**Background**

Hotels, banks and exhibition halls want a greeter that meets visitors at the door, shows information and walks them to a desk. A specialist maker will sell them, through dealers, a wheeled humanoid reception robot with a touchscreen on its chest. The maker is a small robot builder with two people at the assembly bench.

**Goals**

- 100 robots a year, at a factory cost near €9,000, not counting development.
- 1.4 to 1.75 m tall, so that it faces a standing adult.
- A screen of at least 9 inches, with its touch area between 1.0 and 1.45 m above the floor.
- 22 powered axes above the base, for looking, pointing, waving and shaking hands.
- Each hand lifts 0.3 kg for short gestures.
- It guides visitors at 0.8 m/s or more.
- It stands ready for 8 hours on one charge, at 54 W.

**Constraints**

- Dry indoor floors, with ramps of 1 in 12. It must drive over their feet and crests, and hold on them without power.
- With its arms hanging it turns on the spot within a 600 mm circle.
- No more than 50 kg, so that two people can lift it into a van.
- A latching emergency stop within reach of standing staff. It halts the robot from top speed within 0.5 m on the level.
- The supply is 24 V. The dealers' existing dock has two sprung contacts, 112 mm above the floor and 200 mm apart, which meet the robot's back.
- A dealer changes the battery with hand tools in 10 minutes, without undressing the robot.
- No cable shows outside.
- All tooling together may cost €15,000.

The designer's answer:

**What the floor and the visitor ask**

1. **Loads.** My mass budget is 38 kg. The estimated weights of the pieces add up to about 42 kg, so I size for 42 kg, or 412 N. A ramp of 1 in 12 then pulls with 34 N. Speeding up at 0.5 m/s² adds 21 N.

2. **Arm load.** The palm is 520 mm from the shoulder, so the payload asks 0.3 × 9.81 × 0.52 = 1.5 N m. The arm's own weight adds an estimated 3.2 N m, which makes 4.7 N m with the arm level.

**A base that keeps its grip on a ramp**

3. **Two driven wheels between four castors.** Three omni-wheels would also turn on the spot, but they need a third motor and driver for a sideways motion that nobody asked for. I buy 5.5 inch hub motors with spring-applied brakes. The drive needs 55 N × 0.07 m / 2 = 1.9 N m a wheel, against 5 N m rated.

4. **Sprung wheels.** The castors' contacts lie up to 171 mm fore and aft of the drive wheels. With a ramp's foot under the middle, the base bridges it by 171 / 12 / 2 = 7 mm, and a fixed wheel would hang in the air. Each wheel therefore slides on two 12 mm guide posts, 8 mm down and 12 mm up. Two springs, pressed 45 mm at 0.58 N/mm, give 52 N. With the drive's own weight each wheel presses with 85 N. Driving up the ramp needs a friction of 55 / 170 = 0.32.

5. **As wide as the arms.** The forearms' outer sides are 267 mm from the middle and the bumper's front is at 266 mm, so neither enlarges the turning circle much. A wider base would stand more firmly, and it has to come; I count the loss below.

6. **Plate, posts, deck.** Two 4 mm steel plates, 118 mm apart, hold the guide posts at both ends. The battery lies at the back, against the weight of screen and arms. It leaves through a 124 × 80 mm opening behind a hatch with two screws.

**A spine inside a dress**

7. **A column carries everything.** A self-supporting shell would need thick walls and would have to be opened under load. A 50 × 50 × 2 mm steel tube takes the harness inside and the boards outside. A 40 N push at the shoulder gives about 10 MPa at its lowest cable hole, so room for cables and boards sets its size, not strength.

8. **Formed ABS for the dress.** Hand-laid fibreglass has cheap moulds too, but every shell costs hours of labour. Injection moulds this large would break the tooling budget. Vacuum forming needs five tools: two skirt halves, two torso halves and the base cover. It asks for side seams, open draft and a 3 mm sheet. Printed rails behind the seams hang the front halves on cross bars and take the back halves' screws.

9. **Screen.** A 10.1 inch panel leans back 23° at the breast, in a printed housing of its own, so that the torso's tool stays simple.

**Arms that people touch**

10. **Bus servos, not strain-wave drives.** The cost aim decides this. I allow a servo a fifth of its stall torque as an all-day load.

11. **Shoulder pitch.** A 12.9 N m servo alone holds 2.6 N m all day, too little for 4.7. A 2:1 spur pair raises stall to 24.5 N m and the all-day load to 4.9. That is only 4% above an estimate, so the arm must be weighed before it counts. It also moves the servo aside, so that the shaft can be hollow and two leads pass through its 13 mm bore. At stall a tooth carries 24.5 / 0.03 = 817 N, and 817 / (8 × 1 × 0.36) = 284 MPa, so the gears are C45 steel. One milled cheek holds both axes and fixes their distance.

12. **Roll, twist and elbow.** These turn directly on their servos. At roll and twist, bearings carry the arm and the horns give only torque; at the elbow the horn also carries one side of the forearm. At 75° the roll needs 4.5 N m, 35% of its stall. The elbow needs about 1.7 of 4.8 N m. Both are short-time loads.

13. **One unit, three places.** Neck yaw and both upper-arm twists share a servo, housing and hub. Neck pitch and elbows share a hinge layout. The upper arm's pieces serve left and right.

14. **Fingers on tendons.** Five micro servos in each palm would move 105 g outward, onto an elbow that the payload already takes past its all-day load. They sit in the forearm and wind tendons on 8 mm spools; torsion springs open the fingers.

15. **Shoulder hood.** Magnets hold it, so that it tips off if a finger is caught in its slot. I estimate 15 N, to be tested.

**Power, stopping and leads**

16. **Supply.** A 24 V, 20 Ah pack holds 480 Wh. The stop button on the back drops the relays for wheels and servos and closes the brakes; the computers stay on.

17. **Leads.** The harness climbs inside the column. Each arm's leads have slack at the roll and elbow and a loop round the twist. End stops at neck yaw, shoulder pitch, arm twist and wrist, 4° past the range, keep a hand from winding them up.

**Making**

- Plates, flanges, sheet brackets, arm links and hinge cheeks: laser-cut, some bent; the column is welded.
- Aluminium housings, hubs and yokes: milled or turned; the shoulder's and wrist's housings have both bearing seats bored in one set-up.
- Shafts, pins and gears: turned; gears hobbed.
- Arm covers, hands and rails: PA12 printed in powder, with no tooling and free choice of left and right.
- Head shell and screen housing: printed resin, sanded and painted.
- Bought: servos, hub motors, castors, bearings, computers, converters, sensors, screen and battery.

**Assembly and service**

1. Castors and posts go on the plate, then the wheels on their guide posts, which are tightened only after that.
2. Battery tray, wheel driver and deck follow, then the column with its boards.
3. The base cover drops over the column. Its 376 mm opening passes the 340 mm hem bars.
4. Battery, hatch and bumper.
5. Shoulders, neck and head, then each arm from the shoulder outward.
6. Skirt, then torso. The skirt's back comes off to reach the main fuses.

**Check against the brief**

The model below still lacks the firmer base, floor sensing and cloth covers that I ask for here; all three hold up its release.

- Height: met, 1,586 mm.
- Screen: met, 10.1 inches; the glass runs from about 1,154 to 1,294 mm.
- Axes: met, two in the neck and ten in each arm and hand.
- Payload: torque is there, but roll, twist and elbow exceed their all-day load. How long they hold is to be tested. The fingers' grip on 0.3 kg has yet to be worked out.
- Speed: met, 136 rpm on 140 mm wheels is 1.0 m/s.
- Run time: met standing with a new pack, 480 / 54 = 8.9 h. Below 90% of its capacity an aged one falls short, so a larger pack or a replacement interval has to be settled. Driving and gestures have 48 Wh to spare over 8 hours; to be tested.
- Ramps: wheel travel, 8 mm down and 12 mm up, covers the 7 mm at foot and crest, and the brakes hold 2 × 2 / 0.07 = 57 N against 34. The grip of 0.32 is to be tested. Steadiness isn't shown: the slope eats into the tipping margin below, so the wider base must be worked out for standing and braking on it.
- Turning circle: met, about 540 mm.
- Mass: met by estimate, 42 kg, but over my own budget.
- Emergency stop: by calculation 42 × 1² / (2 × 57) = 0.37 m at a friction of 57 / 170 = 0.34, which leaves 0.13 s for the brakes' delay; to be tested. The latching button is 1,240 mm up.
- Dock: the pads fit in height, 112 mm, and spacing, about 200 mm, but lie 20 mm further in than the hatch between them. The buyer must say how far the dock's contacts reach; if they fall short, the pads must stand further out.
- Battery change: two screws and a plug; time to be tested.
- Hidden cables: missed once an arm moves; met with the arms hanging straight, but for the tendons at the knuckles. With an arm raised sideways, its leads can be seen from below through the hood's slot, and a bent elbow shows a few millimetres of lead in its crook. Dark stretch cloth must close both gaps. Its cut and its hold on the moving parts have to be worked out, and a test must show that no joint draws it in and that the hood still tips off. Whether the tendons may show is a question for the buyer.
- Cost and tooling: not costed; both need quotes before release, and the hours in which two people build 100 a year must be counted. Bus servos, shared units, printing and five forming tools serve them.

Weak spots:

- **Stability.** The castors carry only 242 N. With their trail turned in, two lift at a shoulder push of 242 × 0.141 / 1.255 = 27 N, or 22 N sideways. I estimate that the robot tips at 36 N. A leaning visitor can do that, so it needs a wider base with ballast, within the 600 mm circle and 50 kg, and drop-down feet too if a push test still tips it. Wheel travel, grip on the ramp and stopping distance must be worked out anew. An emergency stop with both arms stretched forward can also lift the rear castors, so the navigation computer lets it drive only while the arms' encoders read down, and the chest computer raises them only once it stands.
- **Looking down.** The chin limits the nod to 16°, and to nothing with the head turned 60°. Whether that is enough for children and seated guests is open until the buyer answers; more needs a shorter chin, or a lower neckline and shoulders.
- **Low objects.** Close in front, between and below the two range sensors' fields and under the lidar's plane, the robot knows only what it saw on the way. A child's hand may lie there, so range sensors must cover the floor across its whole front. How many that takes, and how they look past the bumper, has to be worked out; what they still miss has to be tested.

design.py (build123d, millimetres) builds the pieces and their assembly, and ends with product, the parts list, where each made piece names the folder of its shop programs. Its other words: bodies: what moves as one, the first standing still; joins: how the copies of a body hold; joints: a tree, each at 0 in the pose drawn; stops: copies that meet at the end of a range; couples: gears, screws, belts and cables; followers: pushed along until they touch; rolls: how it runs on the floor; springs: their two ends; cables: drawn only; order: each copy with the way it comes from, and how far; show: about six seconds of the product at work; along: threaded on before the wire is fixed; yearly: how many are made in a year; spec: the ratings, loads, sizes and flows of such a product; drives: what moves each axis; tools: tool points with their payload. Part 1 of 5:

FILE: design.py
"""Wheeled humanoid reception robot: 22 powered axes on a two-wheel base. Its pieces are drawn facing -y, with its left at +x; it stands facing -x."""
import functools
import math
from collections import defaultdict, namedtuple
from contextlib import contextmanager

from build123d import *


# ---------------------------------------------------------------- dress
WALL, SEAM, BOND, DRAFT = 3, 0.3, 0.2, 3  # formed wall, half of a seam's gap, glue line, draft at the seam
HEM_Z, WAIST_Z, COLLAR_Z = 228, 884, 1372
# height, half width, depth in front, depth behind, fullness in front and behind (2 is an ellipse)
SKIRT = [(200, 245, 245, 245, 2, 2), (290, 244, 244, 244, 2, 2), (306, 242, 242, 242, 2, 2), (322, 235, 232, 231, 2, 2),
         (372, 215, 199, 186, 2.1, 2.1), (428, 201, 171, 155, 2.2, 2.1), (492, 193, 156, 141, 2.3, 2.2), (600, 186, 142, 130, 2.4, 2.2),
         (700, 180, 131, 121, 2.4, 2.2), (800, 171, 120, 109, 2.4, 2.1), (840, 161, 116, 98, 2.4, 2.1), (884, 145, 112, 82, 2.3, 2.1),
         (910, 137, 110, 76, 2.3, 2.1)]
TORSO = [(860, 149, 113, 86, 2.3, 2.1), (884, 143, 111, 81, 2.3, 2.1), (940, 129, 108, 70, 2.3, 2), (1000, 123, 107, 66, 2.3, 2),
         (1050, 131, 110, 72, 2.5, 2.1), (1110, 153, 117, 83, 3.3, 2.3), (1175, 170, 122, 92, 3.8, 2.4), (1240, 186, 104, 98, 3.1, 2.4),
         (1295, 196, 88, 94, 2.5, 2.3), (1320, 186, 80, 85, 2.3, 2.3), (1337, 162, 74, 78, 2.2, 2.1), (1354, 122, 68, 71, 2.1, 2),
         (1366, 98, 65, 67, 2, 2), (1374, 88, 64, 65, 2, 2), (1392, 78, 62, 62, 2, 2)]
BAND_DEPTH, BAND_EDGE, LEDGE_Z = 3, 6, 1042  # the sunk band between belly and breastplate
BREAST_Z, BREAST_RISE, BREAST_TURN = 1062, 32, 45  # its upper edge, and how it steps up in front
NECKLINE_Z, NECKLINE_HALF = 1347, 84
SHOULDER_X, SHOULDER_Z, ARMHOLE_D = 235, 1255, 80

# ---------------------------------------------------------------- head
# height, half width, y of the face, y of the back, fullness
HEAD = [(1374, 38, -97, -32, 2.3), (1380, 48, -104, -14, 2.3), (1392, 60, -110, 9, 2.4), (1415, 72, -116, 34, 2.4), (1440, 81, -119, 60, 2.4),
        (1470, 87, -120, 85, 2.4), (1505, 88, -114, 93, 2.35), (1535, 81, -99, 87, 2.3), (1560, 64, -75, 70, 2.2), (1577, 40, -45, 45, 2.1),
        (1584, 18, -18, 22, 2), (1586, 4, -2, 6, 2)]
HEAD_WALL = 2.5
THROAT_Y, THROAT_Z, THROAT = -30, 1398, (61, 34)  # the oval that ends the chin's floor
LIP_ROOT, LIP_WINDOW_Y, LIP_WINDOW = 11, -31, [(43, 1370), (43, 1510), (53, 1556), (53, 1590)]  # the lip under the visor: how far behind the seam it starts; its window's back, and x, z of its side
FUNNEL_Y, FUNNEL_Z, FUNNEL_FLARE, FUNNEL_TIPS = -45, 1385, (-0.25, 0.25), (0, -600)  # the seam's faces: what they lean toward, how far they reach in and out, and where they close
VISOR_EDGE = [(-62, 1360), (-88, 1393), (-98, 1425), (-101, 1470), (-93, 1508), (-72, 1536), (-34, 1553)]  # y, z
VISOR_TOP = [(-20, 1570), (2, 1592)]
JAW = [(-70, 1360), (-60, 1381), (-40, 1391), (-38, 1412), (-30, 1428), (10, 1432), (70, 1438)]  # the arch over the neck
EAR_Y, EAR_Z, EYE_X, EYE_Z, EYE_D = -19, 1504, 29, 1482, 26
EYE_PLAY, EYE_PAD_D = 0.25, 16  # room round each light guide, which takes up the scatter of both prints; the pad by which they are glued to the visor
NECK_Z, NECK_D, COLLAR_D, COLLAR_TOP, COLLAR_SLANT = 1405, 96, 110, 1394, 20  # NECK_Z is the nodding axis

# ---------------------------------------------------------------- chest screen, 10.1 inch
SCREEN_Y, SCREEN_Z, SCREEN_TILT = -145, 1224, 23
GLASS_W, GLASS_H, GLASS_R = 231, 152, 10
# depth behind the glass; half width below and above; lower and upper edge; lower and upper corner cut
HOUSING = [(0, 126, 126, -88, 118, 8, 8, 16, 30), (4, 131, 131, -92, 123, 10, 10, 18, 32), (16, 140, 146, -92, 129, 20, 23, 28, 37),
           (45, 142, 153, -92, 139, 22, 24, 42, 46), (115, 140, 153, -92, 139, 24, 25, 42, 46)]
CAMERA_V, CAMERA_W, CAMERA_H = 101, 74, 30
PORT_V, PORT_BACK, PORT_D = 54, 25, 8  # the round port in the housing's right side
SPEAKER_Y, SPEAKER_Z, SPEAKER_D = -126, 979, 128

# ---------------------------------------------------------------- base
BASE_R, BASE_LOW, BASE_TOP, BASE_EDGE, BASE_DRAFT = 254, 35, 205, 16, 1.5
POCKET_TURN, POCKET_Z, POCKET_R, POCKET_HALF, POCKET_LEAN = 26, 134, 224, 50, 4
WINDOW_Z, WINDOW_W, WINDOW_H, WINDOW_T = 156, 78, 22, 1.5
BUMPER_LOW, BUMPER_TOP, BUMPER_TURN, BUMPER_R = 51, 94, 64, 262

# ---------------------------------------------------------------- arms; z runs up the limb, -y is its front, +x the outer side of the left one
UPPER_ARM, WRIST, CUFF, KNUCKLE = 236, 194, 234, 304  # shoulder to elbow; elbow to wrist, palm and knuckles
# z, inner side, outer side, half depth, corner, how round the corner is
UPPER_COVER = [(-211, -31, 31, 35, 13, 0.3), (-150, -34, 31, 40, 15, 0.3), (-70, -38, 31, 45, 18, 0.35), (-35, -37, 30, 45, 18, 0.5),
               (0, -35, 27, 43, 18, 0.8), (20, -31, 24, 39, 18, 1), (32, -25, 18, 33, 16, 1), (40, -16, 9, 22, 11, 1), (43, -7, 0, 10, 3, 1)]
FORE_COVER = [(-WRIST, 21, -22, 22, 8), (-48, 30, -38, 35, 11), (22, 33, -45, 41, 12)]  # z, half width, front, back, corner
SCOOP = [(-50, -52), (-20, -44), (2, -29), (19, -9), (40, 21)]  # y, z of the cut round the elbow
COVER_WALL, PLUG_D, PALM_CANT = 2, 40, 4
PALM = [(0, -15, 15, -20, 18, 8), (22, -18, 15, -28, 24, 9), (48, -16, 13, -34, 32, 7), (60, -12, 11, -35, 34, 5)]  # from the cuff: palm side, back, top, bottom, corner
POSE = {1: (7, 3, 62), -1: (12, 3, 53)}
FINGER_W, TONGUE_R, FORK_W, SLOT_W, FINGER_GAP, PIN_D = 14, 6.2, 9, 4.2, 9, 3
LONG_BONE, SHORT_BONE, LONG_TIP, MID_TIP, SHORT_TIP = 36, 27, 43, 36, 28
# place across the palm, splay, first and second segment
FINGERS = {"index": (-26, -3, "Long phalanx", "Fingertip"), "middle": (-9, -3, "Long phalanx", "Long fingertip"),
           "ring": (8, 3, "Long phalanx", "Fingertip"), "little": (25, 3, "Short phalanx", "Short fingertip")}
KNUCKLE_X, THUMB_AT, THUMB_TURN, THUMB_SPLAY = 2, (-22, -35, -40), -40, -14
FORE_SCREWS = [(-24, -68), (24, -68), (-18, -112), (18, -112)]  # y, z on the side that faces the body
HOOD_Z, UPPER_SCREWS = -42, [(-11, -54), (11, -54), (-28, -173), (28, -173)]
SKIRT_SCREWS = [(300, 16), (476, 26), (640, 28), (810, 30)]  # height, and degrees behind the seam
STRIP_FROM, STRIP_TO = (1335, 47), (1349, 24)  # the shoulder's light: height, and degrees before the seam

# ---------------------------------------------------------------- bought drives, from their makers' sheets
Servo = namedtuple("Servo", "wide long nose deep horn_d horn_h circle screw")
BIG = Servo(33.5, 58.5, 13.75, 44, 26, 2.6, 22, 2.5)  # 14.8 V, 272:1, 12.9 N m
SMALL = Servo(28.5, 46.5, 11.25, 34, 20.5, 3, 16, 2)  # 14.8 V, 353:1, 4.8 N m
BIG_SIDE, SMALL_FACE = (-8, -24, -40), [(x, y) for x in (-11, 11) for y in (8, -32)]  # their M2.5 holes
BIG_ROW, BIG_FACE = 12, [(x, y) for x in (-11, 11) for y in BIG_SIDE[1:]]
HORN_WELL, IDLER_WELL, WELL_DEPTH = 10, 8, 2  # the recesses that centre a wheel on the horn, and an idler on the back
MICRO_W, MICRO_L, MICRO_H, MICRO_OFF, EAR_DROP, EAR_T, EAR_PITCH, SPLINE = 12, 23, 24.5, 6, 6, 1.5, 29, 4  # 6 V, 0.44 N m
SPLINE_TEETH, SPLINE_ROOT, SPLINE_PLAY = 20, 3.5, 0.04
WHEEL_D, WHEEL_W, TRACK, AXLE_D, AXLE_FLAT = 140, 45, 380, 15, 6  # 5.5 inch hub motor
BRAKE_D, BRAKE_H = 64, 14  # the cover of its spring-applied brake
CASTOR_D, CASTOR_TRAIL, CASTOR_X, CASTOR_Y = 60, 15, 130, 156  # as far out as they can swivel inside the base cover; furthest fore and aft, where no drive wheel props the robot
BEARINGS = {"6805": (25, 37, 7, 28.8), "6802": (15, 24, 5, 17.9), "688": (8, 16, 5, 10.6)}  # bore, outside, width, inner ring
K5, N7 = 0.01, 0.01  # what a shaft is larger than its bearing's bore, and a bored seat smaller than its outside
SLIP = 0.02  # what a pin that is pushed in by hand is smaller than its bearing's bore
PITCHES = {2: 0.4, 2.5: 0.45, 3: 0.5, 4: 0.7, 5: 0.8, 6: 1}

# ---------------------------------------------------------------- chassis
PLATE_Z, PLATE_T, PLATE_D, DECK_T, DECK_D, POST_D = 76, 4, 480, 4, 424, 12
EDGE_BREAK = 0.4  # on the chassis plate's underside, where a hand lifts the robot
FLOOR_Z, DECK_TOP = PLATE_Z + PLATE_T, BASE_TOP - WALL
DECK_Z = DECK_TOP - DECK_T
POST_L = DECK_Z - FLOOR_Z
PILOT_D, PILOT_L, BUSH_D, BUSH_L, BUSH_SEAT = 9, 3, 21, 57, 21.03  # the guide posts' spigots; ball bushings LM12LUU, and their seat
CARRIER_X, CARRIER_T, CARRIER_LOW, CARRIER_WEB, GUIDE_Y, CLAMP_Y, CLAMP_T = 147, 26, 18, 34, 46, 16, 8
CARRIER_TOP = CARRIER_LOW + BUSH_L + 3
RIDE_SPRING = dict(wire=1.2, outer=16, active_coils=11, free_length=95, fitted_length=DECK_Z - WHEEL_D // 2 - CARRIER_TOP)
BATTERY_SIZE, BATTERY_Y, TRAY_T, STRAP_W, STRAP_FOOT, PAD_T = (180, 110, 75), 130, 1.5, 100, 22, 2  # it lies at the back, against the weight of arms and screen
DOOR_Z, DOOR_W, DOOR_H, DOOR_R, DOOR_T, DOOR_TURNS = 119, 124, 80, 6, 2.5, (164, 196)  # the battery's way out, its hatch, and that one's screws
DRIVER_Y, NAV_Y, LIDAR_Y, LIDAR_Z, LIDAR_FOOT, BRACKET_T = -128, 116, -125, 184, 62, 2
SENSOR_BACK, SENSOR_TOE, SENSOR_FLANGE = 25, 10, 26  # each range sensor is turned in behind its window, so that the two fields meet ahead of the robot
CLIFF_R, COVER_HOLE, COVER_SCREW_R, SONAR_Z, SONAR_TURNS, CONTACT_Z, CONTACT_TURNS = 226, 376, 198, 177, (145, 180, 215), 112, (157, 203)
PLUNGER_X, PLUNGER_Z, PLUNGER_D, GUIDE_FRONT, GUIDE_L, BUMP, BUMPER_T, BUMPER_SHIFT = 42, 64, 8, -222, 28, 6, 6, 4
WING_TURN, WING_Z, WING_D, WING_TRAVEL, SWITCH_L = 58, 86, 8, 4, 16  # the switches behind the bumper's ends; the length of those behind its pins
BUMPER_SPRING = dict(wire=1, outer=16, active_coils=4, free_length=30, fitted_length=26)

# ---------------------------------------------------------------- column and shoulder frame
COLUMN, COLUMN_WALL, FLANGE, FLANGE_T, FLANGE_HOLES = 50, 2, 110, 6, 42
GEAR_TEETH, PINION_TEETH, GEAR_W, GEAR_X = 60, 30, 8, 124  # module 1
PINION_Z = SHOULDER_Z - (GEAR_TEETH + PINION_TEETH) // 2
FRAME_T, FRAME_HALF, FRAME_W, SIDE_T, SIDE_SCREWS = 5, 138, 100, 10, (-38, -14, 14, 38)  # the plate, and the two cheeks that stand on it
HOUSING_PILOT, HOUSING_CIRCLE, HOUSING_FLANGE, PINION_W, PINION_PIN_D = 43, 56, 7, 12, 8
FRAME_Z = PINION_Z - BIG.wide / 2
COLUMN_LOW, COLUMN_TOP = DECK_TOP + FLANGE_T, FRAME_Z - FRAME_T - FLANGE_T
BAR, BAR_T, LONG_BAR, SHORT_BAR = 25, 3, 170, 105  # angle 25 x 25 x 3, and its half lengths; the base cover passes over both
BARS = {"skirt": [(335, LONG_BAR), (850, SHORT_BAR)], "torso": [(915, SHORT_BAR), (1165, SHORT_BAR)]}
RAILS = {"hem rail": ("skirt", 284, 354), "skirt rail": ("skirt", 460, 656), "waist rail": ("skirt", 794, 872), "torso rail": ("torso", 896, 1182)}
RAIL_T, RAIL_HALF = 3, 18
TORSO_SCREWS = [(960, 26), (1135, 20)]
HOUSING_SCREWS = [(1140, 48), (1285, 48)]
TRAY_Z, POWER_Z, TRAY_SIZE, BOARD_SIZE, CONVERTER_Z, GROMMET_Z, GROMMET_D = 1088, 410, (150, 114), (130, 95), 600, (290, 720, 1000), 24
# where the plugs stand on the maker's own boards
POWER_PLUGS = {"battery": (36, -36), "wheels": (-38, -22), "servos": (-38, 22), "logic": (12, 39), "main switch": (26, 39), "stop": (-8, 39), "charger": (46, 39), "dock": (58, 8),
               "brakes": (-40, -39), "control": (-58, 22)}
SERVO_PLUGS = {"supply": (-18, -32), "host": (-44, -39), "left roll": (-49, 37), "left arm": (-35, 37), "left pitch": (-21, 37), "eyes": (-7, 37), "neck": (7, 37),
               "right pitch": (21, 37), "right arm": (35, 37), "right roll": (49, 37), "left lamp": (-59, 4), "right lamp": (59, 4)}
EYE_PLUG = (14, 17)
PANEL_Z, PANEL_SIZE, PANEL_FLOOR, PANEL_FACE = 1240, (116, 60), 80, 101
NECK_POSTS = [(x, y) for x in (-68, 68) for y in (-25, 25)]
NECK_PLATE_Z, NECK_PLATE_T, COLLAR_EAR = FRAME_Z + POST_L, 4, 63

# ---------------------------------------------------------------- joints
BEARING_SPAN, SHAFT_END, SHAFT_BORE = 39, 190, 13  # the shoulder's two bearings; where its shaft ends; its bore passes a servo's plug
GEAR_SEAT, NUT_D, YOKE_PILOT = 22, 20, 17
YOKE_HALF, YOKE_IN, YOKE_OUT, YOKE_SCREW, YOKE_T, IDLER_L = 14, 22.5, 28, 8.5, 6, 8
PIVOT_D, PIVOT_L, PIVOT_COLLAR = BEARINGS["688"][0], 7, 1.5  # the pins in the hinges' 688; how far the roll bracket's stands out, and its collar
ROLL_BRACKET_T, ROLL_BRACKET_FOOT, HOOD_MAGNETS = 5, (-44.5, -19), [(-20.5, -36.8), (-20.5, 36.8)]
TWIST_Z, TWIST_H, TWIST_HALF, TWIST_TAIL, TWIST_FLOOR, SPIGOT_D, SPIGOT_END, SPIGOT_SCREWS = 96, 21, 23, 37, 2.5, 32, 46, (31, 41)
TWIST_RECESS, RETAINER_T = 34, 1.5
TWIST_SIDE, TWIST_FEET = [(y, z) for y in (-13, 13) for z in (4, 16)], [(x, y) for x in (-18.5, 18.5) for y in (-18.5, 18.5)]
LINK_T, LINK_W, LINK_BENDS = 2, 40, (20, 65, 87)
SADDLE_Z, SADDLE_PLAY = (-113, -109), 0.15  # the arm covers' stepped pads, which take the link's lower end between them
ELBOW_R, CHEEK_X, CHEEK_R, HORN_CHEEK_T, IDLER_CHEEK_T, CHEEK_SCREW_Y, FORE_ROOT, HEAD_ROOT = 29, 20, 15, 3, 5, 9, 41, 68
RACK_T, RACK_ROWS, SPOOL_D = 12, [(1, -66, (-13, 0, 13)), (-1, -100.5, (-6.5, 6.5))], 8  # side, z and y of the finger servos
COMB_Z, EYELETS, LANES = -121, [(15, -8.5), (15, -4), (15, 2), (-15, -2), (-15, 2)], (-80, -8, 64, 208, 136)  # LANES: where each tendon lies round the wrist's bore
HAND_HUB, HAND_HUB_AT, HAND_HUB_SCREWS = (26, 36), (-13, 0, -71), [(-10.5, -15.5), (-10.5, 15.5)]
WRIST_MODULE, WRIST_TEETH, WRIST_PINION_TEETH, WRIST_TURN, BULKHEAD, WRIST_GEAR, WRIST_FLANGE, CUFF_SCREW = 0.5, 40, 18, 114, 137.5, 144, 151, 204
WRIST_FLANGE_D, WRIST_SCREWS = 44, [(17, 0), (-17, 0), (0, -17)]
WIRE_D, COIL_R, COILS, COIL_PITCH, LEG, PRELOAD = 0.6, 3, 5, 0.62, 10.5, 45  # the fingers' return spring
PITCH, YAW, TWIST, WRIST_ROLL, OVERRUN = (-30, 90), 80, 90, 90, 4  # the controller's ranges, and how far past them the stops keep a hand from winding up leads and tendons
GEAR_CIRCLE, STOP_CIRCLE, STOP_LEAD = 45, 53, 18  # the stop screws in the shoulder's gear and cheek, and the angle between two whose heads meet
STOP_SPACER, LUG_R, LUG_H, LUG_GROOVE = 3, 27.5, 3.5, 7  # the twist units' stop posts are two of the retainer's screws, on spacers
PEG, PEG_H, PEG_PLAY = (14.8, 18.3, 15), 2.5, 0.6  # the wrist's stop on the cuff: radii and half angle, and how deep it runs in the forearm's end
EYE_BOARD, EYE_BOARD_Y, MIC_Y, HEAD_SCREWS, HEAD_MOUNT_Y = (96, 44), -84, -46, [(-13, 1512), (13, 1512)], 8


# ================================================================ surfaces
def blend(rows, at):
    """The row at any place, on curves that pass through the given rows and never overshoot them."""
    rates = [[(v - u) / (b[0] - a[0]) for u, v in zip(a, b)] for a, b in zip(rows, rows[1:])]
    slopes = [rates[0], *([2 * p * q / (p + q) if p * q > 0 else 0 for p, q in zip(a, b)] for a, b in zip(rates, rates[1:])), rates[-1]]
    k = max(0, min(len(rows) - 2, sum(r[0] <= at for r in rows) - 1))
    h = rows[k + 1][0] - rows[k][0]
    t = (at - rows[k][0]) / h
    return [(1 + 2 * t) * (1 - t) ** 2 * a + t * (1 - t) ** 2 * h * p + t * t * (3 - 2 * t) * b + t * t * (t - 1) * h * q
            for a, b, p, q in zip(rows[k], rows[k + 1], slopes[k], slopes[k + 1])][1:]


def oval(turn, n):
    """A point of a full oval of half axes 1."""
    c, s = math.cos(math.radians(turn)), math.sin(math.radians(turn))
    r = (abs(c) ** n + abs(s) ** n) ** (-1 / n)
    return r * c, r * s


def dress_point(rows, side, z, turn, sunk=0):
    """A point of the dress: side -1 in front and 1 behind, turn from the left seam (0) to the right one (180)."""
    half, front, back, n_front, n_back = blend(rows, z)
    c, s = oval(turn, n_front if side < 0 else n_back)
    deep = (front if side < 0 else back) - sunk
    return Vector((half - sunk - deep * s * math.tan(math.radians(DRAFT)) * (1 - s * s)) * c, side * deep * s, z)


def steps(a, b, count):
    return [a + (b - a) * k / count for k in range(count + 1)]


def dress_grid(name, side, beyond=12):
    """Rings of points from seam to seam, and the numbers of the rings that are creases."""
    rows = SKIRT if name == "skirt" else TORSO
    ring = lambda z, sunk=0: [dress_point(rows, side, z(t) if callable(z) else z, t, sunk) for t in steps(0, 180, 36)]
    if name == "skirt":
        return [ring(z) for z in [*steps(HEM_Z - beyond, 278, 3), *steps(290, 350, 6), *steps(366, 466, 5), *steps(495, 775, 8), *steps(800, WAIST_Z - SEAM + beyond, 5)]], []
    breast = lambda t: BREAST_Z + BREAST_RISE * (side < 0) * (1 + math.tanh((min(t, 180 - t) - BREAST_TURN) / 6)) / 2
    belly = [ring(z) for z in steps(WAIST_Z + SEAM - beyond, LEDGE_Z, 7)]
    band = [ring(lambda t: LEDGE_Z + BAND_EDGE + f * (breast(t) - LEDGE_Z - BAND_EDGE), BAND_DEPTH) for f in steps(0, 1, 2)]
    chest = [ring(lambda t: breast(t) + BAND_EDGE + f * (1200 - breast(t) - BAND_EDGE)) for f in steps(0, 1, 8)]
    top = [ring(z) for z in [*steps(1216, 1296, 5), *steps(1305, 1365, 10), COLLAR_Z, *steps(COLLAR_Z, COLLAR_Z + beyond, 2)[1:]]]
    return belly + band + chest + top, [7, 8, 10, 11]


def inward(grid, depth, sense=1, closed=False):
    """The rings moved square to the surface by depth; the first and last ring stay level, and open ends stay in the seam's plane."""
    out = []
    for i, ring in enumerate(grid):
        out.append([])
        for j, p in enumerate(ring):
            last = len(ring) - 1
            along = ring[(j + 1) % len(ring)] - ring[j - 1] if closed else ring[min(j + 1, last)] - ring[max(j - 1, 0)]
            ups = [grid[k + 1][j] - grid[k][j] for k in (max(i - 1, 0), min(i, len(grid) - 2))]
            a, b = (along.cross(up).normalized() * sense for up in ups)
            way = (a + b) / (1 + a.dot(b))
            kept = Vector(way.X, way.Y * (closed or 0 < j < last), way.Z * (0 < i < len(grid) - 1))
            out[-1].append(p - kept * (depth * way.dot(way) / kept.dot(kept)))
    return out


def meridians(grid, creases=()):
    """The lines that run across the rings, each as a list of splines that meet at the creases."""
    run = [0]
    for a, b in zip(grid, grid[1:]):
        run.append(run[-1] + sum((p - q).length for p, q in zip(a, b)) / len(a))
    ends = [0, *creases, len(grid) - 1]
    return [[Edge.make_spline([ring[j] for ring in grid[a:b + 1]], parameters=run[a:b + 1]) for a, b in zip(ends, ends[1:])] for j in range(len(grid[0]))]


def capped(lines):
    """The solid under a loft through meridians from seam to seam, closed by flat faces."""
    skin = Shell.make_loft([Wire(line) for line in lines])
    rim = [e for e in skin.edges() if sum(e in f.edges() for f in skin.faces()) == 1]
    rings = [min(rim, key=lambda e: e.distance_to(lines[len(lines) // 2][k] @ -k)) for k in (0, -1)]
    chords = [Edge.make_line(e @ 0, e @ 1) for e in rings]
    flats = [Face(Wire(pair)) for pair in zip(rings, chords)] + [Face(Wire([e for e in rim if e not in rings] + chords))]
    return Solid(Shell([*skin.faces(), *flats])).fix()


@functools.cache
def dress_body(name, side, depth):
    """All that lies depth or more under the skin of one half of the skirt or torso; it runs on beyond both ends."""
    grid, creases = dress_grid(name, side)
    return capped(meridians(inward(grid, depth, side), creases)).moved(Pos(0, side * SEAM, 0))


def dress_shell(name, side, outer=0, inner=WALL):
    """One formed half, before it is routed."""
    grid, creases = dress_grid(name, side)
    lines = zip(*(meridians(inward(grid, depth, side), creases) for depth in (outer, inner)))
    wires = [Wire([*a, Edge.make_line(a[-1] @ 1, b[-1] @ 1), *b, Edge.make_line(b[0] @ 0, a[0] @ 0)]) for a, b in lines]
    low, high = (HEM_Z, WAIST_Z - SEAM) if name == "skirt" else (WAIST_Z + SEAM, COLLAR_Z)
    return Solid.make_loft(wires).moved(Pos(0, side * SEAM, 0)) & slab((-300, 300), (-300, 300), (low, high))


def slab(x, y, z):
    """A box between the given pairs of coordinates."""
    return Solid.make_box(*(abs(b - a) for a, b in (x, y, z)), Plane((min(x), min(y), min(z))))


def head_point(z, turn):
    half, face, back, n = blend(HEAD, z)
    c, s = oval(turn + 90, n)
    return Vector(half * c, (face + back) / 2 + (back - face) / 2 * s, z)


@functools.cache
def head_body(depth=0):
    """The head's egg, depth under its skin."""
    low, high = HEAD[0][0], HEAD[-1][0]
    grid = [[head_point(low + (high - low) * math.sin(math.radians(a)), t) for t in steps(0, 360, 24)[:-1]] for a in steps(0, 90, 21)]
    level = []
    for ring in inward(grid, depth, closed=True)[:-1]:
        z = sum(p.Z for p in ring) / len(ring)
        level.append([Vector(p.X, p.Y, z) for p in ring] if len(level) == len(grid) - 2 else ring)
    level += [grid[-1]] if depth == 0 else []
    return Solid.make_loft([Wire(Edge.make_spline(ring, periodic=True, parameters=list(range(len(ring) + 1)))) for ring in level])


def facets(z, x0, x1, y0, y1, cut, bulge=0):
    """A level rectangle with cut corners, which bulge from flat (0) to a quarter circle (1)."""
    edges, corners = [], [(x1, y1, -1, -1), (x0, y1, 1, -1), (x0, y0, 1, 1), (x1, y0, -1, 1)]
    ends = [[Vector(x, y + b * cut, z), Vector(x + a * cut, y, z)][::1 if a == b else -1] for x, y, a, b in corners]
    for k, (x, y, a, b) in enumerate(corners):
        inset = cut * (0.5 - 0.207 * bulge)
        edges.append(Edge.make_three_point_arc(ends[k][0], (x + a * inset, y + b * inset, z), ends[k][1]) if bulge else Edge.make_line(*ends[k]))
        edges.append(Edge.make_line(ends[k][1], ends[(k + 1) % 4][0]))
    return Wire(edges)


@functools.cache
def upper_body(depth=0):
    """The left upper arm, depth under its skin."""
    wires = []
    for z in [*steps(UPPER_COVER[0][0] - depth, 14, 20), 23, 30.5, 36.5, 40.5, UPPER_COVER[-1][0]]:
        x0, x1, half, cut, bulge = blend(UPPER_COVER, z)
        lean = math.atan2(blend(UPPER_COVER, z - 0.5)[2] - half, 0.5) if z > 0 else 0
        side = depth * math.cos(lean)
        wires.append(facets(z - depth * math.sin(lean), x0 + side, x1 - side, side - half, half - side, cut - side * (0.6 + 0.4 * bulge), bulge))
    return Solid.make_loft(wires)


@functools.cache
def fore_body(depth=0):
    return Solid.make_loft([facets(z + math.copysign(depth, z) * (z != FORE_COVER[1][0]), depth - half, half - depth, front + depth, back - depth, cut - 0.6 * depth)
                            for z, half, front, back, cut in FORE_COVER], ruled=True)


def palm_body(depth=0):
    return Solid.make_loft([facets(-s, x0 + depth, x1 - depth, y0 + depth, y1 - depth, cut - 0.6 * depth, 0.3) for s, x0, x1, y0, y1, cut in PALM], ruled=True)


SCREEN = Pos(0, SCREEN_Y, SCREEN_Z) * Rot(90 - SCREEN_TILT, 0, 0)  # x across the glass, y up it, z out of it


def housing_body(depth=0):
    """The screen's housing in the screen's own axes."""
    wires = []
    for k, (back, low_half, high_half, low, high, a, b, c, d) in enumerate(HOUSING):
        low_half, high_half, low, high = low_half - depth, high_half - depth, low + depth, high - depth
        right = [(low_half - a, low), (low_half, low + b), (high_half, high - d), (high_half - c, high)]
        wire = Wire.make_polygon([(x, y, -back - depth * (k < 2)) for x, y in right + [(-x, y) for x, y in right[::-1]]])
        wires.append(wire.fillet_2d(11 - depth, wire.vertices()))
    return Solid.make_loft(wires, ruled=True)


def base_body(depth=0, below=0):
    """The base cover's drum with its two sensor pockets, depth under its skin."""
    lean = math.tan(math.radians(BASE_DRAFT))
    with BuildPart() as drum:
        with BuildSketch(Plane.XZ) as half:
            Polygon((0, BASE_LOW - below), (BASE_R - depth + below * lean, BASE_LOW - below), (BASE_R - depth - (BASE_TOP - BASE_LOW - depth) * lean, BASE_TOP - depth), (0, BASE_TOP - depth), align=None)
            fillet(half.vertices().group_by(Axis.Y)[-1].sort_by(Axis.X)[-1], BASE_EDGE - depth)
        revolve(axis=Axis.Z)
        for turn in (-POCKET_TURN, POCKET_TURN):
            wires = []
            for z, r, wide in ((POCKET_Z, POCKET_R, POCKET_HALF - 6), (BASE_TOP + 10, POCKET_R - POCKET_LEAN, POCKET_HALF + 28)):
                r, wide = r - depth, wide + depth * (0.35 if z == POCKET_Z else 0.75)
                wire = Wire.make_polygon([(x, y, z - depth * (z == POCKET_Z)) for x, y in ((-wide, -r), (-wide - 24, -r - 60), (wide + 24, -r - 60), (wide, -r))])
                wires.append(wire.fillet_2d(6 + depth, wire.vertices()))
            pocket = Solid.make_loft(wires, ruled=True)
            add(Rot(0, 0, turn) * pocket.fillet(2 + depth, pocket.faces().sort_by(Axis.Z)[0].edges()), mode=Mode.SUBTRACT)
            sides = lambda edge: [f.normal_at(edge @ 0.5) for f in drum.faces() if edge in f.edges()]
            fillet([e for e in drum.edges(Select.LAST) if e.center().Z > POCKET_Z - 5 and sides(e)[0].dot(sides(e)[-1]) < 0.98], 6 - depth)
    return drum.part


# ================================================================ features
X, Y, Z = Vector(1, 0, 0), Vector(0, 1, 0), Vector(0, 0, 1)
CUT, KEEP = Mode.SUBTRACT, Mode.INTERSECT
Drill = namedtuple("Drill", "at way d depth kind", defaults=["through"])  # kind: through, fit (drilled to size), flat, blind, ream, tap, blind tap, sunk


def corners(x, y):
    return [(a * x, b * y) for a in (-1, 1) for b in (-1, 1)]


def ring_of(d, count, start=45):
    return [(d / 2 * math.cos(math.radians(a)), d / 2 * math.sin(math.radians(a))) for a in steps(start, start + 360, count)[:-1]]


def rod(at, way, d, length):
    return Solid.make_cylinder(d / 2, length, Plane(at, z_dir=way))


def drill(holes):
    """Cuts holes into the part that is being built. A blind thread is drilled two and a half pitches deeper."""
    tools = []
    for at, way, d, depth, kind in holes:
        at, way = Vector(at), Vector(way)
        tools.append(rod(at, way, d, depth))
        if kind == "blind tap":
            d, depth = d - PITCHES[d], depth + 2.5 * PITCHES[d]
            tools.append(rod(at, way, d, depth))
        if kind.startswith("blind"):
            tools.append(Solid.make_cone(d / 2, 0, 0.3 * d, Plane(at + way * depth, z_dir=way)))
        if kind == "sunk":
            tools.append(Solid.make_cone(d, d / 2, d / 2, Plane(at, z_dir=way)))
    add(tools, mode=CUT)


def down(points, top, d, depth, kind="through"):
    """Holes that go down from the height top."""
    return [Drill((x, y, top), -Z, d, depth, kind) for x, y in points]


def stepped(rows, lead=0.4, inside=False):
    """The line (radius, z) of a shaft or bore from rows (diameter, from, to), with a lead-in at each corner that stands out."""
    line, way = [], -1 if inside else 1
    for k, (d, a, b) in enumerate(rows):
        free = [not 0 <= n < len(rows) or way * (d - rows[n][0]) > 2 * lead for n in (k - 1, k + 1)]
        line += [(d / 2 - way * lead, a), (d / 2, a + lead)] if free[0] else [(d / 2, a)]
        line += [(d / 2, b - lead), (d / 2 - way * lead, b)] if free[1] else [(d / 2, b)]
    return line


def spin(outer, inner=None, mode=Mode.ADD):
    """Revolves an outer line, and a bore's if there is one, about z into the part that is being built."""
    with BuildSketch(Plane.XZ) as half:
        Polygon(*outer, *(inner or [(0, outer[0][1]), (0, outer[-1][1])])[::-1], align=None)
    revolve(half.sketch, Axis.Z, mode=mode)


def groove(d, z, wide):
    """Cuts a groove down to that diameter, from z upward, into the shaft that is being built."""
    with BuildSketch(Plane.XY.offset(z)) as ring:
        Circle(d)
        Circle(d / 2, mode=CUT)
    extrude(ring.sketch, wide, mode=CUT)


def sector(inner, outer, half):
    """The part of a ring that lies within half degrees of -y."""
    with BuildSketch() as ring:
        Circle(outer)
        Circle(inner, mode=CUT)
        Polygon((0, 0), *(turned([(0, -2 * outer)], turn)[0] for turn in steps(-half, half, 4)), align=None, mode=KEEP)
    return ring.sketch


def twist_stop(end, way, turn):
    """Adds a lug to the sleeve that runs that way from its end at the twist housing; it meets the stop posts in front just past that turn."""
    x, y = max(TWIST_FEET)
    reach = 45 + turn + OVERRUN - 2  # the posts' play in the groove gives 2 degrees more
    flat = LUG_GROOVE / 2 + 1 - y  # the halves pass the posts as they close, with the hub a few degrees off its middle
    add(rod((0, 0, end), way, 2 * LUG_R, LUG_H))
    with BuildSketch(Plane.XY.offset(end)) as track:
        with BuildLine() as middle:
            CenterArc((0, 0), math.hypot(x, y), -90 - reach, 2 * reach)
        SlotArc(middle.edge(), LUG_GROOVE)
        Polygon((-x, flat), (0, -2 * y), (x, flat), align=None)
    extrude(track.sketch, LUG_H + 1, dir=way, mode=CUT)


def teeth(module, count, backlash):
    """The face of an involute spur gear of 20 degrees, with a tooth on +x."""
    pitch = module * count / 2
    base, root, tip = pitch * math.cos(math.radians(20)), pitch - 1.25 * module, pitch + module
    roll = lambda r: math.sqrt(max(r * r / base / base - 1, 0)) - math.acos(min(base / r, 1))
    half = lambda r: (math.pi * module / 2 - backlash) / 2 / pitch + roll(pitch) - roll(r)
    polar = lambda r, a: Vector(r * math.cos(a), r * math.sin(a))
    edges = []
    for k in range(count):
        a, b = 2 * math.pi * k / count, 2 * math.pi * (k + 1) / count
        rise, fall = ([polar(r, a + way * half(r)) for r in steps(root, tip, 5)[::-way]] for way in (-1, 1))
        edges += [Edge.make_spline(rise), Edge.make_three_point_arc(rise[-1], polar(tip, a), fall[0]), Edge.make_spline(fall),
                  Edge.make_three_point_arc(fall[-1], polar(root, (a + b) / 2), polar(root, b - half(root)))]
    return Face(Wire(edges))


def bent(line, thickness, radius, plane):
    """The section of a bent sheet: line runs along its underside, and the metal lies to the left of it."""
    points = [Vector(p) for p in line]
    ways = [(b - a).normalized() for a, b in zip(points, points[1:])]
    lefts = [Vector(-w.Y, w.X) for w in ways]
    mitres = [lefts[0], *((a + b) / (1 + a.dot(b)) for a, b in zip(lefts, lefts[1:])), lefts[-1]]
    others = [p + m * thickness for p, m in zip(points, mitres)]
    face = Face(Wire.make_polygon(points + others[::-1]))
    for k in range(1, len(points) - 1):
        up = ways[k - 1].cross(ways[k]).Z > 0
        for p, r in ((points[k], radius + thickness * up), (others[k], radius + thickness * (not up))):
            face = face.fillet_2d(r, [min(face.vertices(), key=lambda v: (Vector(v) - p).length)])
    return plane * face


def on_dress(name, side, z, turn, left=1):
    """Axes on the skin of the dress, z pointing out of it."""
    rows, turn = SKIRT if name == "skirt" else TORSO, turn if left > 0 else 180 - turn
    p = lambda dz, dt: dress_point(rows, side, z + dz, turn + dt) + Y * side * SEAM
    along = p(0, 0.5) - p(0, -0.5)
    return Plane(p(0, 0), x_dir=along, z_dir=along.cross(p(1, 0) - p(-1, 0)) * side)


def on_base(turn, z):
    """Axes on the wall of the base cover, turn degrees from the front; z points out of it."""
    return Rot(0, 0, turn) * Pos(0, -BASE_R + (z - BASE_LOW) * math.tan(math.radians(BASE_DRAFT)), z) * Rot(90 - BASE_DRAFT, 0, 0)


def on_pocket(turn):
    """Axes in the middle of a sensor window, z pointing out of it."""
    lean = POCKET_LEAN / (BASE_TOP + 10 - POCKET_Z)
    return Rot(0, 0, turn) * Pos(0, -POCKET_R + (WINDOW_Z - POCKET_Z) * lean, WINDOW_Z) * Rot(90 - math.degrees(math.atan(lean)), 0, 0)


def through(place, d, thickness=WALL):
    """A hole square to a shell at those axes."""
    plane = Plane(place) if isinstance(place, Location) else place
    return Drill(plane.origin + plane.z_dir, -plane.z_dir, d, thickness + 3)


def mirrored(part):
    with BuildPart() as other:
        add(part.mirror(Plane.YZ))
    return other.part


# ================================================================ base
POSTS, GUIDE_POSTS = corners(105, 105), corners(CARRIER_X, GUIDE_Y)
STRAP_Y = BATTERY_SIZE[1] / 2 + TRAY_T + 14
STRAP_SCREWS = corners(STRAP_W / 2 - 15, STRAP_Y)
DRIVER_SCREWS, NAV_SCREWS, LIDAR_SCREWS = corners(70, 30), corners(66, 30), corners(20, 20)
GUIDE_SCREWS = [(-9.5, 10), (9.5, GUIDE_L - 6)]
SWITCH_Y = GUIDE_L + BUMP + 8.5
SWITCH_SCREWS = [(x, SWITCH_Y + SWITCH_L / 2 + 1) for x in (-4.75, 4.75)]
BRACKET_SCREWS, SENSOR_SCREWS, CLIFF_SCREWS = [(x, SENSOR_FLANGE - 6) for x in (-18, 18)], (-26, 26), [(-15, 0), (15, 0)]
LEAD_HOLE_Y, LEAD_HOLE_D = GUIDE_FRONT + 22, 16  # for the bump switches' leads
COVER_SCREWS = ring_of(2 * COVER_SCREW_R, 6, 30)


def board_holes(size):
    return corners(size[0] / 2 - 5, size[1] / 2 - 5)


def shifted(points, x, y):
    return [(a + x, b + y) for a, b in points]


def turned(points, turn):
    return [tuple(Vector(p).rotate(Axis.Z, turn))[:2] for p in points]


def at_pockets(points, r):
    """The points at that radius, in the direction of each sensor pocket."""
    return [p for turn in (-POCKET_TURN, POCKET_TURN) for p in turned(shifted(points, 0, -r), turn)]


def on_sensor(side):
    """Axes on the floor under the back of that range sensor, which looks along their -y."""
    return Rot(0, 0, side * POCKET_TURN) * Pos(0, -POCKET_R) * Rot(0, 0, -side * SENSOR_TOE) * Pos(0, SENSOR_BACK)


PLATE_HOLES = (down(POSTS, PLATE_T, 6.6, PLATE_T) + down(GUIDE_POSTS, PLATE_T, PILOT_D, PLATE_T, "ream") + down(corners(CASTOR_X, CASTOR_Y), PLATE_T, 10.5, PLATE_T)
               + down(at_pockets([(0, 0)], CLIFF_R), PLATE_T, 12, PLATE_T)
               + down(shifted(turned(STRAP_SCREWS, 90), 0, BATTERY_Y) + shifted(DRIVER_SCREWS, 0, DRIVER_Y), PLATE_T, 4, PLATE_T, "tap")
               + down([p for x in (-PLUNGER_X, PLUNGER_X) for p in shifted(GUIDE_SCREWS, x, GUIDE_FRONT)] + at_pockets(CLIFF_SCREWS, CLIFF_R), PLATE_T, 3, PLATE_T, "tap"))


def plate_outline():
    with BuildSketch() as outline:
        Circle(PLATE_D / 2)
        with BuildSketch(mode=CUT) as wells:
            with PolarLocations(0, 2):
                for x, wide, long in ((TRACK / 2, WHEEL_W + 10, WHEEL_D + 12), ((TRACK + WHEEL_W + BRAKE_H) / 2, BRAKE_H + 8, BRAKE_D + 8),
                                      (CARRIER_X + 3, CARRIER_T + 12, 54), (CARRIER_X - 30, 40, 26)):
                    with Locations((x, 0)):
                        Rectangle(wide, long)
            fillet(wells.vertices(), 3)
        with Locations((0, LEAD_HOLE_Y)):
            Circle(LEAD_HOLE_D / 2, mode=CUT)
    return outline.sketch


def make_chassis_plate(broken=True):
    outline = plate_outline()
    with BuildPart() as plate:
        extrude(outline, PLATE_T, dir=Z)
        if broken:
            chamfer(plate.edges().group_by(Axis.Z)[0], EDGE_BREAK)
        drill(PLATE_HOLES)
    return plate.part


BRACKET_SPOTS = [tuple((on_sensor(side) * Pos(p)).position)[:2] for side in (-1, 1) for p in BRACKET_SCREWS]
DECK_HOLES = (down(POSTS, DECK_T, 6.6, DECK_T) + down(GUIDE_POSTS, DECK_T, PILOT_D, DECK_T, "ream") + down(corners(FLANGE_HOLES, FLANGE_HOLES), DECK_T, 8.7, DECK_T, "fit")
              + down(COVER_SCREWS + shifted(NAV_SCREWS, 0, NAV_Y) + shifted(corners(LIDAR_FOOT, 16), 0, LIDAR_Y) + BRACKET_SPOTS, DECK_T, 4, DECK_T, "tap"))


def make_deck():
    with BuildPart() as deck:
        with BuildSketch():
            Circle(DECK_D / 2)
            Circle(21, mode=CUT)  # the harness goes up the column
            with Locations((0, LIDAR_Y)):
                Circle(42, mode=CUT)
            with Locations((-102, 10), (102, 10)):
                SlotOverall(110, 44, rotation=90, mode=CUT)  # hand holes, and the way of the computer's leads
        extrude(amount=DECK_T)
        drill(DECK_HOLES)
    return deck.part


POST_LINE = stepped([(POST_D, 0, POST_L)], 0.6)
POST_HOLES = [Drill((0, 0, 0), Z, 6, 14, "blind tap"), Drill((0, 0, POST_L), -Z, 6, 14, "blind tap")]


def make_post():
    with BuildPart() as post:
        spin(POST_LINE)
        drill(POST_HOLES)
    return post.part


GUIDE_POST_LINE = stepped([(PILOT_D - 0.05, -PILOT_L, 0), (POST_D, 0, POST_L), (PILOT_D - 0.05, POST_L, POST_L + PILOT_L)])  # 12 h6 linear shaft; its spigots sit in reamed holes
GUIDE_POST_HOLES = [Drill((0, 0, -PILOT_L), Z, 6, 14, "blind tap"), Drill((0, 0, POST_L + PILOT_L), -Z, 6, 14, "blind tap")]


def make_guide_post():
    with BuildPart() as post:
        spin(GUIDE_POST_LINE)
        drill(GUIDE_POST_HOLES)
    return post.part


CARRIER_FOOT = 0.3 - AXLE_FLAT  # the axle's flat stands 0.3 proud, so that the clamp squeezes it
CARRIER_SEATS = [(x, CARRIER_LOW, CARRIER_T / 2) for x in (-GUIDE_Y, GUIDE_Y)]  # a bushing goes in from below with retaining compound, up to the shoulder that the spring stands on
CARRIER_HOLES = [Drill((x, CARRIER_FOOT, CARRIER_T / 2), Y, 5, 14, "blind tap") for x in (-CLAMP_Y, CLAMP_Y)]


def carrier_outline():
    with BuildSketch() as outline:
        right = [(24, CARRIER_FOOT), (24, CARRIER_LOW), (GUIDE_Y + 14, CARRIER_LOW), (GUIDE_Y + 14, CARRIER_TOP), (GUIDE_Y - 14, CARRIER_TOP), (GUIDE_Y - 14, CARRIER_WEB)]
        Polygon(*right, *[(-x, y) for x, y in right[::-1]], align=None)
        fillet(outline.vertices().filter_by(lambda v: 0 < v.Y < CARRIER_WEB + 0.1 and abs(v.X) < GUIDE_Y), 5.5)
        fillet(outline.vertices().filter_by(lambda v: abs(v.X) > GUIDE_Y or v.Y > CARRIER_TOP - 0.1), 2)
        with Locations((0, -10)):
            SlotCenterToCenter(20, AXLE_D, rotation=90, mode=CUT)
    return outline.sketch


def make_wheel_carrier():
    outline = carrier_outline()
    with BuildPart() as carrier:
        extrude(outline, CARRIER_T, dir=Z)
        drill([Drill(at, Y, d, depth) for at in CARRIER_SEATS for d, depth in ((BUSH_SEAT, BUSH_L), (POST_D + 0.8, CARRIER_TOP - CARRIER_LOW))] + CARRIER_HOLES)
        chamfer(carrier.edges().filter_by(GeomType.CIRCLE).filter_by(lambda e: e.radius > 10 and abs(e.arc_center.Y - CARRIER_LOW) < 0.1), 0.4)
    return carrier.part


CLAMP_HOLES = down([(-CLAMP_Y, 0), (CLAMP_Y, 0)], CLAMP_T, 5.5, CLAMP_T, "fit")


def make_axle_clamp():
    with BuildPart() as clamp:
        with BuildSketch():
            RectangleRounded(76, CARRIER_T, 4)  # its ends stop the wheel's travel under the chassis plate
        extrude(amount=CLAMP_T)
        drill(CLAMP_HOLES)
    return clamp.part


def coil(wire, outer, fitted_length, **_):
    with BuildPart() as spring:
        with BuildSketch():
            Circle(outer / 2)
            Circle(outer / 2 - wire, mode=CUT)
        extrude(amount=fitted_length)
    return spring.part


def make_ride_spring():
    return coil(**RIDE_SPRING)


def make_bumper_spring():
    return coil(**BUMPER_SPRING)


def make_battery_tray():
    reach = BATTERY_SIZE[0] / 2 + 2 * TRAY_T + 0.2
    with BuildPart() as tray:
        extrude(bent([(-reach, 22), (-reach, 0), (BATTERY_SIZE[0] / 2, 0)], TRAY_T, TRAY_T, Plane.XZ), 30, both=True)  # the battery slides in against the lip
        with BuildSketch():
            RectangleRounded(STRAP_W, BATTERY_SIZE[1] + 2 * (TRAY_T + STRAP_FOOT), 5)
        extrude(amount=TRAY_T)
        drill(down(STRAP_SCREWS, TRAY_T, 4.5, TRAY_T))
    return tray.part


def make_battery_strap():
    half, high = BATTERY_SIZE[1] / 2 + 0.8, BATTERY_SIZE[2] + PAD_T
    with BuildPart() as strap:
        right = [(half, high), (half, 0), (half + TRAY_T + STRAP_FOOT, 0)]
        extrude(bent([(-y, z) for y, z in right[::-1]] + right, TRAY_T, TRAY_T, Plane.YZ), STRAP_W / 2, both=True)
        fillet(strap.edges().filter_by(Axis.Z).filter_by(lambda e: e.length < 2), 4)
        drill(down(STRAP_SCREWS, TRAY_T, 4.5, TRAY_T))
    return strap.part


def make_battery_pad():
    with BuildPart() as pad:
        with BuildSketch():
            RectangleRounded(STRAP_W - 10, BATTERY_SIZE[1] - 20, 5)
        extrude(amount=PAD_T + 1)  # squeezed by a third
    return pad.part


def make_lidar_bracket():
    rise = DECK_Z - LIDAR_Z
    with BuildPart() as bracket:
        right = [(46, -BRACKET_T), (46, rise - BRACKET_T), (LIDAR_FOOT + 9, rise - BRACKET_T)]
        extrude(bent([(-x, z) for x, z in right[::-1]] + right, BRACKET_T, BRACKET_T, Plane.XZ), 30, both=True)
        fillet(bracket.edges().filter_by(Axis.Z).filter_by(lambda e: e.length < 3), 4)
        drill(down(LIDAR_SCREWS, 0, 3.4, 2) + down(corners(LIDAR_FOOT, 16), rise, 4.5, 2))
    return bracket.part


def make_sensor_bracket():
    drop = DECK_Z - WINDOW_Z
    with BuildPart() as bracket:
        extrude(bent([(SENSOR_FLANGE, 0), (0, 0), (0, -drop - 10)], BRACKET_T, BRACKET_T, Plane.YZ), 33, both=True)
        fillet(bracket.edges().filter_by(GeomType.LINE).filter_by(lambda e: e.length < 2.1), 4)
        drill(down(BRACKET_SCREWS, 0, 4.5, 2) + [Drill((x, 0, -drop), Y, d, 2) for x, d in ((SENSOR_SCREWS[0], 3.4), (0, 10), (SENSOR_SCREWS[1], 3.4))])
    return bracket.part


RIVET_NUT = (6, -10, 0)  # M4; its flush head and the bulge behind the wall are left off

BASE_HOLES = (down(COVER_SCREWS, BASE_TOP, 4.5, WALL)
              + [through(on_pocket(turn) * Pos(x, 0, 0), 16) for turn in (-POCKET_TURN, POCKET_TURN) for x in (-18, 18)]
              + [through(on_base(turn, SONAR_Z), 16.25) for turn in SONAR_TURNS] + [through(on_base(turn, CONTACT_Z), 6.5) for turn in CONTACT_TURNS]
              + [through(on_base(turn, WING_Z), WING_D + 0.25) for turn in (-WING_TURN, WING_TURN)] + [through(on_base(turn, DOOR_Z), RIVET_NUT[0]) for turn in DOOR_TURNS]
              + [Drill((x, -BASE_R - 1, PLUNGER_Z), Y, 22, 14) for x in (-PLUNGER_X, PLUNGER_X)])


def door_outline(wider, higher):
    """The battery's opening, grown by so much at each edge, on a plane inside the base."""
    with BuildSketch(Plane.XZ.offset(-BATTERY_Y)) as outline:
        with Locations((0, DOOR_Z)):
            RectangleRounded(DOOR_W + 2 * wider, DOOR_H + 2 * higher, DOOR_R + higher)
    return outline.sketch


def make_base_cover():
    outside, inside, door = base_body(), base_body(WALL, 1), door_outline(0, 0)
    with BuildPart() as cover:
        add(outside)
        add(inside, mode=CUT)
        with BuildSketch(Plane.XY.offset(BASE_TOP)):
            Circle(COVER_HOLE / 2)  # clear of the sensor brackets' screws
        extrude(amount=-2 * WALL, mode=CUT)
        extrude(door, BASE_R, dir=Y, mode=CUT)  # the battery's way out
        drill(BASE_HOLES)  # sonars and dock contacts at the back, and switches behind the bumper
    return cover.part


def make_battery_hatch():
    lean, high, end = math.tan(math.radians(BASE_DRAFT)), BASE_TOP - BASE_LOW, BATTERY_Y + BATTERY_SIZE[0] / 2
    drum = lambda depth: Solid.make_cone(BASE_R - depth, BASE_R - depth - high * lean, high, Plane.XY.offset(BASE_LOW))
    plate, rim = door_outline(17, 5), door_outline(-0.5, -0.5) - door_outline(-2.5, -2.5)
    with BuildPart() as hatch:
        for outline, depth in ((plate, -0.05), (rim, WALL)):
            extrude(outline, BASE_R, dir=Y)
            add(drum(depth), mode=CUT)
        add([slab((x - 2, x + 2), (end + 0.3, BASE_R), (DOOR_Z - 30, DOOR_Z + 5)) for x in (-35, 35)])  # two ribs keep the battery in
        add(drum(-DOOR_T), mode=KEEP)
        drill([through(on_base(turn, DOOR_Z) * Pos(0, 0, DOOR_T), 4.5) for turn in DOOR_TURNS])
    return hatch.part


def make_sensor_window():
    with BuildPart() as window:
        with BuildSketch():
            SlotOverall(WINDOW_W, WINDOW_H)
        extrude(amount=WINDOW_T)
    return window.part


CONTACT_LINE = stepped([(6, -16, 0), (24, 0, 3)], 0.6)  # an M6 stud under the pad


def make_dock_contact():
    with BuildPart() as contact:
        spin(CONTACT_LINE)
    return contact.part


BOSS_END = GUIDE_FRONT - BUMP
SPRING_SEAT = GUIDE_FRONT - BUMPER_SPRING["fitted_length"]


def make_bumper():
    with BuildPart() as strip:
        with BuildSketch(Plane.XZ) as section:
            with Locations((BUMPER_R - BUMPER_T / 2, (BUMPER_LOW + BUMPER_TOP) / 2)):
                Rectangle(BUMPER_T, BUMPER_TOP - BUMPER_LOW)
            fillet(section.vertices().group_by(Axis.X)[-1], 4)
        revolve(axis=Axis.Z, revolution_arc=2 * BUMPER_TURN)
        ends = strip.faces().filter_by(GeomType.PLANE).filter_by(lambda f: abs(f.normal_at().Z) < 0.1)
        fillet([e for f in ends for e in f.edges() if math.hypot(e.center().X, e.center().Y) > BUMPER_R - BUMPER_T + 0.1], 3)
    with BuildPart() as bumper:
        add(Pos(0, -BUMPER_SHIFT, 0) * Rot(0, 0, -90 - BUMPER_TURN) * strip.part)
        for x in (-PLUNGER_X, PLUNGER_X):
            add([rod((x, SPRING_SEAT, PLUNGER_Z), -Y, 18, 7.5 + BUMPER_SHIFT), rod((x, SPRING_SEAT, PLUNGER_Z), Y, 13, BOSS_END - SPRING_SEAT)])
            drill([Drill((x, BOSS_END, PLUNGER_Z), -Y, 6, 11)])
    return bumper.part


CLIP_Z, CLIP_T = BUMP + GUIDE_L, 0.7
PLUNGER_LINE = stepped([(5, -8, 0), (PLUNGER_D, 0, CLIP_Z + 6)], 0.5)  # M5 into the bumper
CLIP_GROOVE, PIN_RELIEF = (6, CLIP_Z, 0.8), (3.8, -1.5, 1.5)  # DIN 6799 6; DIN 76


def make_bumper_pin():
    with BuildPart() as pin:
        spin(PLUNGER_LINE)
        groove(*CLIP_GROOVE)
        groove(*PIN_RELIEF)
    return pin.part


def make_bumper_guide():
    top = PLATE_Z - PLUNGER_Z
    with BuildPart() as guide:
        with BuildSketch(Plane.XY.offset(top)):
            with Locations((0, GUIDE_L / 2)):
                RectangleRounded(28, GUIDE_L, 3)
        extrude(amount=-top - 10)
        add([slab((-11, 11), (GUIDE_L - 1, SWITCH_Y + SWITCH_L), (top - 3, top)), slab((-11, 11), (SWITCH_Y, SWITCH_Y + SWITCH_L), (3.2, top))])
        for y, flare in ((0, 2.2), (GUIDE_L, 0.1)):  # the bore widens toward the front, so that a knock on one end swings the bumper and doesn't jam it
            with BuildSketch(Plane.XZ.offset(-y)):
                SlotCenterToCenter(flare, PLUNGER_D + 0.4)
        loft(ruled=True, mode=CUT)
        drill(down(GUIDE_SCREWS, top, 3.4, top + 10) + down(SWITCH_SCREWS, top, 1.7, top))
    return guide.part


def circuit_board(size, holes):
    with BuildPart() as board:
        with BuildSketch():
            RectangleRounded(*size, 3)
            with Locations(holes):
                Circle(1.6, mode=CUT)
        extrude(amount=1.6)
    return board.part


def make_power_board():
    return circuit_board(BOARD_SIZE, board_holes(BOARD_SIZE))


def make_servo_board():
    return circuit_board(BOARD_SIZE, board_holes(BOARD_SIZE))


EYE_SCREWS = [(0, -16), (0, 16)]


def make_eye_board():
    return circuit_board(EYE_BOARD, EYE_SCREWS)


# ================================================================ column and dress
COLUMN_L = COLUMN_TOP - COLUMN_LOW
CONVERTER_SCREWS, TRAY_SCREWS = (-58, 58), (-30, 30)
TRAYS = {"Power board": (Y, POWER_Z), "Chest computer": (-Y, TRAY_Z), "Servo board": (Y, TRAY_Z)}  # side of the column, and height
COLUMN_HOLES = ([Drill(way * (COLUMN / 2) + Z * (z - COLUMN_LOW), -way, GROMMET_D, COLUMN_WALL) for way in (X, -X) for z in GROMMET_Z]
                + [Drill(way * (COLUMN / 2) + Z * (CONVERTER_Z + z - COLUMN_LOW), -way, RIVET_NUT[0], COLUMN_WALL) for way in (X, -X) for z in CONVERTER_SCREWS]
                + [Drill(way * (COLUMN / 2) + Z * (middle + z - COLUMN_LOW), -way, RIVET_NUT[0], COLUMN_WALL) for way, middle in TRAYS.values() for z in TRAY_SCREWS])


def make_column():
    with BuildPart() as tube:
        with BuildSketch():
            RectangleRounded(COLUMN, COLUMN, 2 * COLUMN_WALL)
            RectangleRounded(COLUMN - 2 * COLUMN_WALL, COLUMN - 2 * COLUMN_WALL, COLUMN_WALL, mode=CUT)
        extrude(amount=COLUMN_L)
        drill(COLUMN_HOLES)
    return tube.part


FOOT_HOLES = down(corners(FLANGE_HOLES, FLANGE_HOLES), FLANGE_T, 6.6, FLANGE_T)
TOP_HOLES = down(corners(FLANGE_HOLES, FLANGE_HOLES), FLANGE_T, 6, FLANGE_T, "tap")


def flange(holes):
    with BuildPart() as plate:
        with BuildSketch():
            RectangleRounded(FLANGE, FLANGE, 10)
            Circle(21, mode=CUT)
        extrude(amount=FLANGE_T)
        drill(holes)
    return plate.part


def make_foot_flange():
    return flange(FOOT_HOLES)


def make_top_flange():
    return flange(TOP_HOLES)


BAR_HOLE = 15  # from the heel of the angle, and from its end


def bar_holes(half):
    return [Drill((x, BAR_HOLE, 0), Z, 5.5, BAR_T) for x in (BAR_HOLE - half, half - BAR_HOLE)]


def bar(half):
    with BuildPart() as angle:
        with BuildSketch(Plane.YZ):
            Polygon((0, 0), (BAR, 0), (BAR, BAR_T), (BAR_T, BAR_T), (BAR_T, BAR), (0, BAR), align=None)
        extrude(amount=half, both=True)
        drill(bar_holes(half))
    return angle.part


def make_hem_bar():
    return bar(LONG_BAR)


def make_cross_bar():
    return bar(SHORT_BAR)


TRAY_SHEET = 2
TRAY_HOLES = down(board_holes(BOARD_SIZE), TRAY_SHEET, 4.2, TRAY_SHEET, "fit") + down([(0, y) for y in TRAY_SCREWS], TRAY_SHEET, 4.5, TRAY_SHEET)


def make_board_tray():
    with BuildPart() as tray:
        with BuildSketch():
            RectangleRounded(*TRAY_SIZE, 8)
            with GridLocations(84, 22, 2, 3):
                SlotOverall(36, 10, mode=CUT)
        extrude(amount=TRAY_SHEET)
        drill(TRAY_HOLES)
    return tray.part


SEAM_SCREWS = {"skirt": SKIRT_SCREWS, "torso": TORSO_SCREWS}
STRIP_MIDDLE = [(a + b) / 2 for a, b in zip(STRIP_FROM, STRIP_TO)]
SKIRT_BACK_HOLES = [through(on_dress("skirt", 1, z, turn, left), 4.5) for z, turn in SKIRT_SCREWS for left in (1, -1)]
TORSO_BACK_HOLES = [through(on_dress("torso", 1, z, turn, left), 4.5) for z, turn in TORSO_SCREWS for left in (1, -1)]
TORSO_FRONT_HOLES = [through(on_dress("torso", -1, z, turn, left), d) for (z, turn), d in [*((p, 4.5) for p in HOUSING_SCREWS), (STRIP_MIDDLE, 5)] for left in (1, -1)]
# what is routed out, seen from the front: x, z, width, height, corner
FRONT_WINDOWS = [(0, SPEAKER_Z, 86, 86, 18), (0, 1150, 70, 40, 12), (0, 1308, 80, 42, 8)]  # speaker, screen leads, camera
BACK_WINDOWS = [(0, PANEL_Z, PANEL_SIZE[0] + 1, PANEL_SIZE[1] + 1, 10.5), *((0, z, 70, 6, 2.9) for z in (1104, 1118, 1132, 1146))]  # panel and vents
NECKLINE_R = (NECKLINE_HALF ** 2 + (COLLAR_Z - NECKLINE_Z) ** 2) / 2 / (COLLAR_Z - NECKLINE_Z)


def make_skirt_front():
    with BuildPart() as shell:
        add(dress_shell("skirt", -1))
    return shell.part


def make_skirt_back():
    with BuildPart() as shell:
        add(dress_shell("skirt", 1))
        drill(SKIRT_BACK_HOLES)
    return shell.part
